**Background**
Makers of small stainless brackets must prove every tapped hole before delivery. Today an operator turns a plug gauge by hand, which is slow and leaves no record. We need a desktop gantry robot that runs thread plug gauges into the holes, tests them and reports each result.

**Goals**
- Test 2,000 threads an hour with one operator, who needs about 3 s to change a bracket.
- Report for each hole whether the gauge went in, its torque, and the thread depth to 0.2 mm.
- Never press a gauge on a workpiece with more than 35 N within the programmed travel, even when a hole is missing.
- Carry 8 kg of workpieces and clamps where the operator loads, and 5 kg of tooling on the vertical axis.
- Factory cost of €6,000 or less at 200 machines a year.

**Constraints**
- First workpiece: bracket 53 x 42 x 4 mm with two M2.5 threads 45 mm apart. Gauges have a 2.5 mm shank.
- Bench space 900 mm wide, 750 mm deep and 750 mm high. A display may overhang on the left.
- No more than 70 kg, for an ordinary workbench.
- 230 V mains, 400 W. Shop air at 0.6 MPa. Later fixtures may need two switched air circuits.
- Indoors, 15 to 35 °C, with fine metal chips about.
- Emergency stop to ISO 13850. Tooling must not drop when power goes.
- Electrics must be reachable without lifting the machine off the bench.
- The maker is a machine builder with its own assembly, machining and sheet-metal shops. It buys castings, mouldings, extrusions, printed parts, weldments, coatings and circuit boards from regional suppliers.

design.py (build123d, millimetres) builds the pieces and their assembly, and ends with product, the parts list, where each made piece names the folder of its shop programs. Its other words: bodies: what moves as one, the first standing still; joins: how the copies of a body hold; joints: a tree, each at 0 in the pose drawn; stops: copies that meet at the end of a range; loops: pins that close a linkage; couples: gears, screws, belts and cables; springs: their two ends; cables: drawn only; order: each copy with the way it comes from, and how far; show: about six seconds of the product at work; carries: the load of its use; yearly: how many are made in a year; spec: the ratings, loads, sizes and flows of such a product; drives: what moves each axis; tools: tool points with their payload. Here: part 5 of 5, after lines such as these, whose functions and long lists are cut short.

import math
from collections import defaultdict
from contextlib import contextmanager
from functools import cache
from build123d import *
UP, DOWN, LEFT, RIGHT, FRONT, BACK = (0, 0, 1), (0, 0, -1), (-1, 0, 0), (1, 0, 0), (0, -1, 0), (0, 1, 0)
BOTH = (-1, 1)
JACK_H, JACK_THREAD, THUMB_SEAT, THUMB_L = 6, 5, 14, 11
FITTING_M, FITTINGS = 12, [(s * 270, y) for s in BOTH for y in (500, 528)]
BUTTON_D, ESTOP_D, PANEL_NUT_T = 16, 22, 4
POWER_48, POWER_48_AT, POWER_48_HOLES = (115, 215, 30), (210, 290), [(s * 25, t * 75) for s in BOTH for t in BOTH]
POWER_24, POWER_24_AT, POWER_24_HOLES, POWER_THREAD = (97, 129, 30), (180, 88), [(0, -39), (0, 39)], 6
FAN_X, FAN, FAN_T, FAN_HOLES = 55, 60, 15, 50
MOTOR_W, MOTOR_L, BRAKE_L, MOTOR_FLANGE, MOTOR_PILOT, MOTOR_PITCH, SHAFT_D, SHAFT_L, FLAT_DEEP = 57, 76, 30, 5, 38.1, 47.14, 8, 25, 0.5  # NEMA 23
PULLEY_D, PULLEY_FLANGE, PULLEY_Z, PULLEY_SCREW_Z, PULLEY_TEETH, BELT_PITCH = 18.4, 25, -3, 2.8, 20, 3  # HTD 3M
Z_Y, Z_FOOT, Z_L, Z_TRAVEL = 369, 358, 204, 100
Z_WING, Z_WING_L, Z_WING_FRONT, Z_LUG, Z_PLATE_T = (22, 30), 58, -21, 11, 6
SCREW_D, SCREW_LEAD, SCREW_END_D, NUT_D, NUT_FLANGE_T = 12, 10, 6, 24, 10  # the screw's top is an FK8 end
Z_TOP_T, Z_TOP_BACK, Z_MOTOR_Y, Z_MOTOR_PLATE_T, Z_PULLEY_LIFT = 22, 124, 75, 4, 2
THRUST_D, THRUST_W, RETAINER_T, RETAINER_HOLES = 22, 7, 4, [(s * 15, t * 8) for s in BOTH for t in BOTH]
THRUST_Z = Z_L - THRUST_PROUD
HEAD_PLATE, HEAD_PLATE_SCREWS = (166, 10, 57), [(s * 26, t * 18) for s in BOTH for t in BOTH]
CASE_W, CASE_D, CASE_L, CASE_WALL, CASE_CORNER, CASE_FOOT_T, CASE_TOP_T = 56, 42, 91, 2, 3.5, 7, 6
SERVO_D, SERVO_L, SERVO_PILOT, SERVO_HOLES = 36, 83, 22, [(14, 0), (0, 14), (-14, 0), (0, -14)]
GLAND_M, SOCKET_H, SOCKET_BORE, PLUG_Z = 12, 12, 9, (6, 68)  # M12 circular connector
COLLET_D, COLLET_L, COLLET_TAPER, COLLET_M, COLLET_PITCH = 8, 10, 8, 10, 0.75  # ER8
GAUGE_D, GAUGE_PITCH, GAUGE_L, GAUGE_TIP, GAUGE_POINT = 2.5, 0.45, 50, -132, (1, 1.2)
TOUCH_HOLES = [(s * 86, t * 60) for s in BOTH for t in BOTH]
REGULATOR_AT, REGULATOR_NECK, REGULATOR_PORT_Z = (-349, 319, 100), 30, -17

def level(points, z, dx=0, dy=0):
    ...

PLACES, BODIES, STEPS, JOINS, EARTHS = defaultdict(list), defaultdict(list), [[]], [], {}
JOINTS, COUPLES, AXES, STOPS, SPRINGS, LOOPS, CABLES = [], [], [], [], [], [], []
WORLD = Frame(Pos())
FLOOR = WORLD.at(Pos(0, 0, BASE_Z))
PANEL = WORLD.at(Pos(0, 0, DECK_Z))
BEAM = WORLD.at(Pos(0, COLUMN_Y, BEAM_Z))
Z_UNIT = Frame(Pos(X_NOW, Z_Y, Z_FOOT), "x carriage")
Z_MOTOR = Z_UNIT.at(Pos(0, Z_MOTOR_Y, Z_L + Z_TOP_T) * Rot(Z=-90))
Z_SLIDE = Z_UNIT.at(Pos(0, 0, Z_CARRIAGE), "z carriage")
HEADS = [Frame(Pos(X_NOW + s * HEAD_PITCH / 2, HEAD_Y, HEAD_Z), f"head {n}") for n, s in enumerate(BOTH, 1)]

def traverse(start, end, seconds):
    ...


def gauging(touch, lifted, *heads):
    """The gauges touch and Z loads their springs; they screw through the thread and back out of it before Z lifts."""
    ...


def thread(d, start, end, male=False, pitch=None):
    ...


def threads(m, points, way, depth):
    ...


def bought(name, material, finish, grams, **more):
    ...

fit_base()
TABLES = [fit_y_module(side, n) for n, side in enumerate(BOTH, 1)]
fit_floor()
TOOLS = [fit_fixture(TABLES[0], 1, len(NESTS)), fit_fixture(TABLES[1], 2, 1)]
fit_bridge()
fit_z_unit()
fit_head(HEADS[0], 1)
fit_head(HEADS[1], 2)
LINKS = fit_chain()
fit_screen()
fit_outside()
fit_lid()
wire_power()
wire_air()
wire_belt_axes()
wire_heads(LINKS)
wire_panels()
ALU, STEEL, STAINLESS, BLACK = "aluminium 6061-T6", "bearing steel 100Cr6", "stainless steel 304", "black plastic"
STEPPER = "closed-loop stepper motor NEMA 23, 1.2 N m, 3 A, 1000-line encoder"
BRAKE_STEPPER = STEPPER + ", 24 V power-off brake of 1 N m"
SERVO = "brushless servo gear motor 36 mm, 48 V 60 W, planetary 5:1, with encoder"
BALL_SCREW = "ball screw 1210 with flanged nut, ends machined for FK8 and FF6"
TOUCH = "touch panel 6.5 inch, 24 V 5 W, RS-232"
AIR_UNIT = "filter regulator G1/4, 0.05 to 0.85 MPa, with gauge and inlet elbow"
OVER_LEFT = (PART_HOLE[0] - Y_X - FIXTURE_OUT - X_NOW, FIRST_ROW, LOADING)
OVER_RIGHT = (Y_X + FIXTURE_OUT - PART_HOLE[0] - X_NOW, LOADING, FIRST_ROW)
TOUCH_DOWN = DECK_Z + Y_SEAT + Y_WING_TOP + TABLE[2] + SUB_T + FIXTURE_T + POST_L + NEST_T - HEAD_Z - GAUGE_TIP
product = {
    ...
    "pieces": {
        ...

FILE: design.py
        "Screen gland": bought("cable gland M12, nickel-plated brass, for 3 to 6.5 mm", "brass C360", "chrome", 12, threads=[thread(GLAND_M, (0, 0, 0), (0, 0, -6), True, 1.5)]),
        "Axis motor": bought(STEPPER, "mild steel S235", "black paint", 720),
        "Axis motor shaft": bought(STEPPER, "steel C45", "steel", 165),
        "Brake motor": bought(BRAKE_STEPPER, "mild steel S235", "black paint", 1020),
        "Brake motor shaft": bought(BRAKE_STEPPER, "steel C45", "steel", 165),
        **{name: bought(f"timing pulley HTD 3M, 20 teeth, for a 15 mm belt, {kind}, bore {bore}", ALU, "aluminium", 13,
                        threads=threads(3, [(9, 0, PULLEY_SCREW_Z)], RIGHT, 9 - bore / 2) + threads(3, [(0, 9, PULLEY_SCREW_Z)], BACK, 9 - bore / 2))
           for name, kind, bore in (("Pulley", "two flanges", SHAFT_D), ("Screw pulley", "no flanges", SCREW_END_D))},
        "Home switch": bought("slotted optical switch, 5 to 24 V, NPN", "PBT-GF30", BLACK, 3),
        "Ball screw": bought(BALL_SCREW, STEEL, "steel", 190, threads=[thread(SHAFT_D, (0, 0, THRUST_Z + 2 * THRUST_W - 1), (0, 0, Z_L + Z_TOP_T + Z_PULLEY_LIFT), True, 1)]),
        "Ball nut": bought(BALL_SCREW, STEEL, "steel", 125),
        "Locknut": bought("self-locking bearing nut M8 x 1", "steel C45", "blackened steel", 8, threads=[thread(SHAFT_D, (0, 0, 0), (0, 0, 9), pitch=1)]),
        "Servo": bought(SERVO, "mild steel S235", "black paint", 330, threads=threads(3, level(SERVO_HOLES, 0), DOWN, 6)),
        "Servo shaft": bought(SERVO, "steel C45", "steel", 20),
        "Coupling": bought("double disc shaft coupling 25 x 24 with two clamp hubs and their screws, bores 8", ALU, "aluminium", 26),
        "Collet": bought("spring collet ER8, 2.5 mm", "spring steel", "steel", 3),
        "Collet nut": bought("collet nut ER8, M10 x 0.75", "alloy steel 42CrMo4", "blackened steel", 7, threads=[thread(COLLET_M, (0, 0, 8), (0, 0, -1), pitch=COLLET_PITCH)]),
        "Thread gauge": bought("thread plug gauge M2.5 6H with male centre, long shank, hardened", "tool steel O1", "steel", 2),
        "Spindle socket": bought("keyed M12 hybrid panel socket, 3 power pins 63 V 6 A and 6 signal pins", "brass C360", "chrome", 12,
                                 threads=[thread(GLAND_M, (0, 0, 0), (0, 0, -CASE_TOP_T), True, 1.5), thread(GLAND_M, (0, 0, 4), (0, 0, SOCKET_H), True, 1)]),
        "Spindle plug": bought("keyed M12 hybrid cable plug with bend protector, 63 V 6 A", "PA6", BLACK, 9, threads=[thread(GLAND_M, (0, 0, PLUG_Z[0]), (0, 0, SOCKET_H), pitch=1)]),
        "Depth sensor": bought("laser displacement sensor 100 +-35 mm, 24 V, 0 to 5 V out", "aluminium A380", "aluminium", 35),
        "Terminal block": bought("spring terminal block, 8 ways, 24 V", "PA6", "grey plastic", 8),
        "Chain link": bought("drag chain link 14 x 30, pitch 30", "PA6-GF30", BLACK, 7),
        "Chain anchor": bought("drag chain end bracket with pins and a comb for cable ties", "PA6-GF30", BLACK, 8),
        "Chain end": bought("drag chain end bracket with eyes and a comb for cable ties", "PA6-GF30", BLACK, 8),
        "Start button": bought("lit push button 16 mm, green, 24 V", "PC", "#10c8a0 plastic", 14, threads=[thread(BUTTON_D, (0, 0, 0), (0, 0, -14), True, 1)]),
        "Stop button": bought("lit push button 16 mm, red, 24 V", "PC", "#f03848 plastic", 14, threads=[thread(BUTTON_D, (0, 0, 0), (0, 0, -14), True, 1)]),
        "Emergency stop": bought("emergency stop button 22 mm, turn to release", "PC", "#b81c28 plastic", 28, threads=[thread(ESTOP_D, (0, 0, 0), (0, 0, -12), True, 1)]),
        "Contact block": bought("latch-on contact block for the emergency stop, two NC contacts, 24 V 3 A", "PA6 V0", BLACK, 26),
        **{name: bought(f"panel nut M{d} x 1", "brass C360", "chrome", grams, threads=[thread(d, (0, 0, 0), (0, 0, PANEL_NUT_T), pitch=1)])
           for name, d, grams in (("Button nut", BUTTON_D, 4), ("Emergency stop nut", ESTOP_D, 7))},
        "Rocker switch": bought("snap-in rocker switch, two poles, 250 V 16 A", "PA6", BLACK, 14),
        "Dsub socket": bought("D-sub 9 panel socket", "steel DC01", "zinc steel", 7),
        "Jack post": bought("D-sub jack post M3", "brass C360", "chrome", 1,
                            threads=[thread(3, (0, 0, 0), (0, 0, -JACK_THREAD), True), *threads(3, [(0, 0, JACK_H)], UP, JACK_THREAD)]),
        "Keypad plug": bought("D-sub 9 plug with hood", "PVC", BLACK, 14),
        "Thumb screw": bought("D-sub thumb screw M3", "mild steel S235", "blackened steel", 4, threads=[thread(3, (0, 0, JACK_THREAD - THUMB_L), (0, 0, -THUMB_L), True)]),
        "Keypad": bought("teach keypad, 24 keys, 5 V, RS-232, magnetic back", "ABS", "#3c414c plastic", 110),
        "Touch panel": bought(TOUCH, "ABS", "#1c1c22 plastic", 480, threads=threads(3, [(x, 0, z) for x, z in TOUCH_HOLES], BACK, 4.5)),
        "Display glass": bought(TOUCH, "glass", "#a8c0f5 plastic", 40),
        "Stepper drive": bought("closed-loop stepper driver, 24 to 70 V, 5 A peak", ALU, "black paint", 280),
        "Servo drive": bought("brushless servo driver, 24 to 70 V, 5 A peak, torque limit input and torque monitor output 0 to 5 V", ALU, "dark grey paint", 280),
        "Safety relay": bought("safety relay 24 V, two channels, monitored manual reset, 3 NO contacts 250 V 8 A", "PA6 V0", "yellow plastic", 200),
        "Fuse block": bought("two-pole distribution block with six blade fuses 58 V 5 A", "PA6 V0", BLACK, 110),
        "Brake chopper": bought("brake chopper with resistor, clamps the 48 V rail at 52 V, 250 W peak", ALU, "aluminium", 120),
        "Valves": bought("manifold with two 5/2 solenoid valves and exhaust silencers, 24 V 1 W", ALU, "aluminium", 220),
        "Drive supply": bought("enclosed power supply 230 V to 48 V 7.3 A 350 W, with inrush limiter", ALU, "aluminium", 760, threads=threads(4, level(POWER_48_HOLES, 0), DOWN, POWER_THREAD)),
        "Logic supply": bought("enclosed power supply 230 V to 24 V 4.5 A 100 W", ALU, "aluminium", 340, threads=threads(4, level(POWER_24_HOLES, 0), DOWN, POWER_THREAD)),
        "Fan": bought("fan 60 x 15, 24 V 1.5 W", "PBT-GF30", BLACK, 45, threads=threads(4, [(s * FAN_HOLES / 2, 0, t * FAN_HOLES / 2) for s in BOTH for t in BOTH], BACK, FAN_T)),
        "Mains inlet": bought("mains inlet IEC C14 with line filter and fuse T4A, 250 V", "PA6 V0", BLACK, 60),
        "Air fitting": bought("self-sealing bulkhead push-in fitting for 4 mm tube, M12 x 1", "brass C360", "chrome", 14, threads=[thread(FITTING_M, (0, 0, 0), (0, 0, -16), True, 1)]),
        "Regulator": bought(AIR_UNIT, "aluminium A380", "#9a9c9c paint", 150, threads=[thread(REGULATOR_NECK, (0, 0, 0), (0, 0, 9), True, 1.5)]),
        "Filter bowl": bought(AIR_UNIT, "PC", "clear", 20),
        "Pressure gauge": bought(AIR_UNIT, "ABS", "white plastic", 45),
        "Air elbow": bought(AIR_UNIT, "PBT-GF30", BLACK, 18),
        "Bracket sample": bought("customer's workpiece: bracket with two M2.5 threads", STAINLESS, "#24221c paint", 30, prop=True),
        **{name: bought("butt hinge 34 x 26 with a knurled pin", STAINLESS, "stainless steel", grams) for name, grams in (("Fixed leaf", 4), ("Free leaf", 4), ("Hinge pin", 0.5))},
        "Ball catch": bought("double ball catch 64 x 9", "zinc", "black paint", 25),
        "Regulator nut": bought("panel nut M30 x 1.5", "acetal (POM)", "grey plastic", 3, threads=[thread(REGULATOR_NECK, (0, 0, 0), (0, 0, 5), pitch=1.5)]),
    },
    "bodies": dict(BODIES),
    "joins": JOINS,
    "joints": JOINTS,
    "stops": STOPS,
    "loops": LOOPS,
    "couples": COUPLES,
    "springs": SPRINGS,
    "drives": AXES,
    "tools": [*TOOLS, *[{"on": f"Thread gauge-{n}", "at": head.point(0, 0, GAUGE_TIP), "payload_kg": 0.1} for n, head in enumerate(HEADS, 1)],
              {"on": "Head plate-1", "at": Z_SLIDE.point(0, Z_WING_FRONT - HEAD_PLATE[1], 0), "payload_kg": 5}],
    # Rails: 230 V 2 A from the fused inlet through the two-pole rocker to the logic supply, and on through two contacts of the safety relay
    #   to the drive supply, which starts softly. 48 V 7.3 A from there to the fuse block, and a 5 A fuse and a lead to each of the six drives;
    #   the chopper takes what they return in braking. 24 V 4.5 A from the logic supply to the controller board, and from there to relay,
    #   screen, fan, lamps and sensors; through the relay's third contact to brake and valves. 5 V 1 A is made on the board.
    # Earth: from the inlet to its own lug and nut on the floor's stud, and from a second lug to the earth bar, which has a terminal
    #   each for both supplies, front panel, rear panel, right side and deck.
    # Air: from the regulator to the two valves, and from each to a pair of outlets on the deck, which stay shut until a tube is plugged in.
    # Y1, Y2: stepper drives 2 and 3, a motor and an encoder cable each, under the deck. X: stepper drive 4, through the right column.
    # Z: stepper drive 1, through left column and chain; the motor cable also carries the brake's pair, switched by the board's output.
    # Spindles: servo drives 1 and 2, one screened motor and encoder cable each, through left column and chain to the plug on the case.
    #   The board sets each drive's torque limit (0.05 N m going in for M2.5, three times that backing out) and reads its torque.
    # Home Y1, Y2 and X: a lead each to the board. Home Z and both depth sensors: the terminal block in the cap, then the head cable.
    # Buttons, screen, keypad, service socket, fan and valves: a keyed plug each on the board.
    # Emergency stop: two channels to the safety relay, which cuts the drive supply, the drives' enables, the brake and the valves.
    #   It closes again only on the Reset button, which is wired to it through the board's copper.
    "cables": CABLES,
    "order": STEPS[0],
    "show": [
        *traverse((0, 0, 0), OVER_LEFT, 0.6),
        *gauging(TOUCH_DOWN, -30, 1, 2),
        *traverse(OVER_LEFT, OVER_RIGHT, 1),
        *gauging(TOUCH_DOWN, 0, 1),
        *traverse(OVER_RIGHT, (0, 0, 0), 0.6)],
    "carries": [{"on": [f"Nest plate-{n}"], "newtons": 80} for n in (1, 2)],
    "spec": {"grams": 60000, "volts": 230, "watts": 400},
}
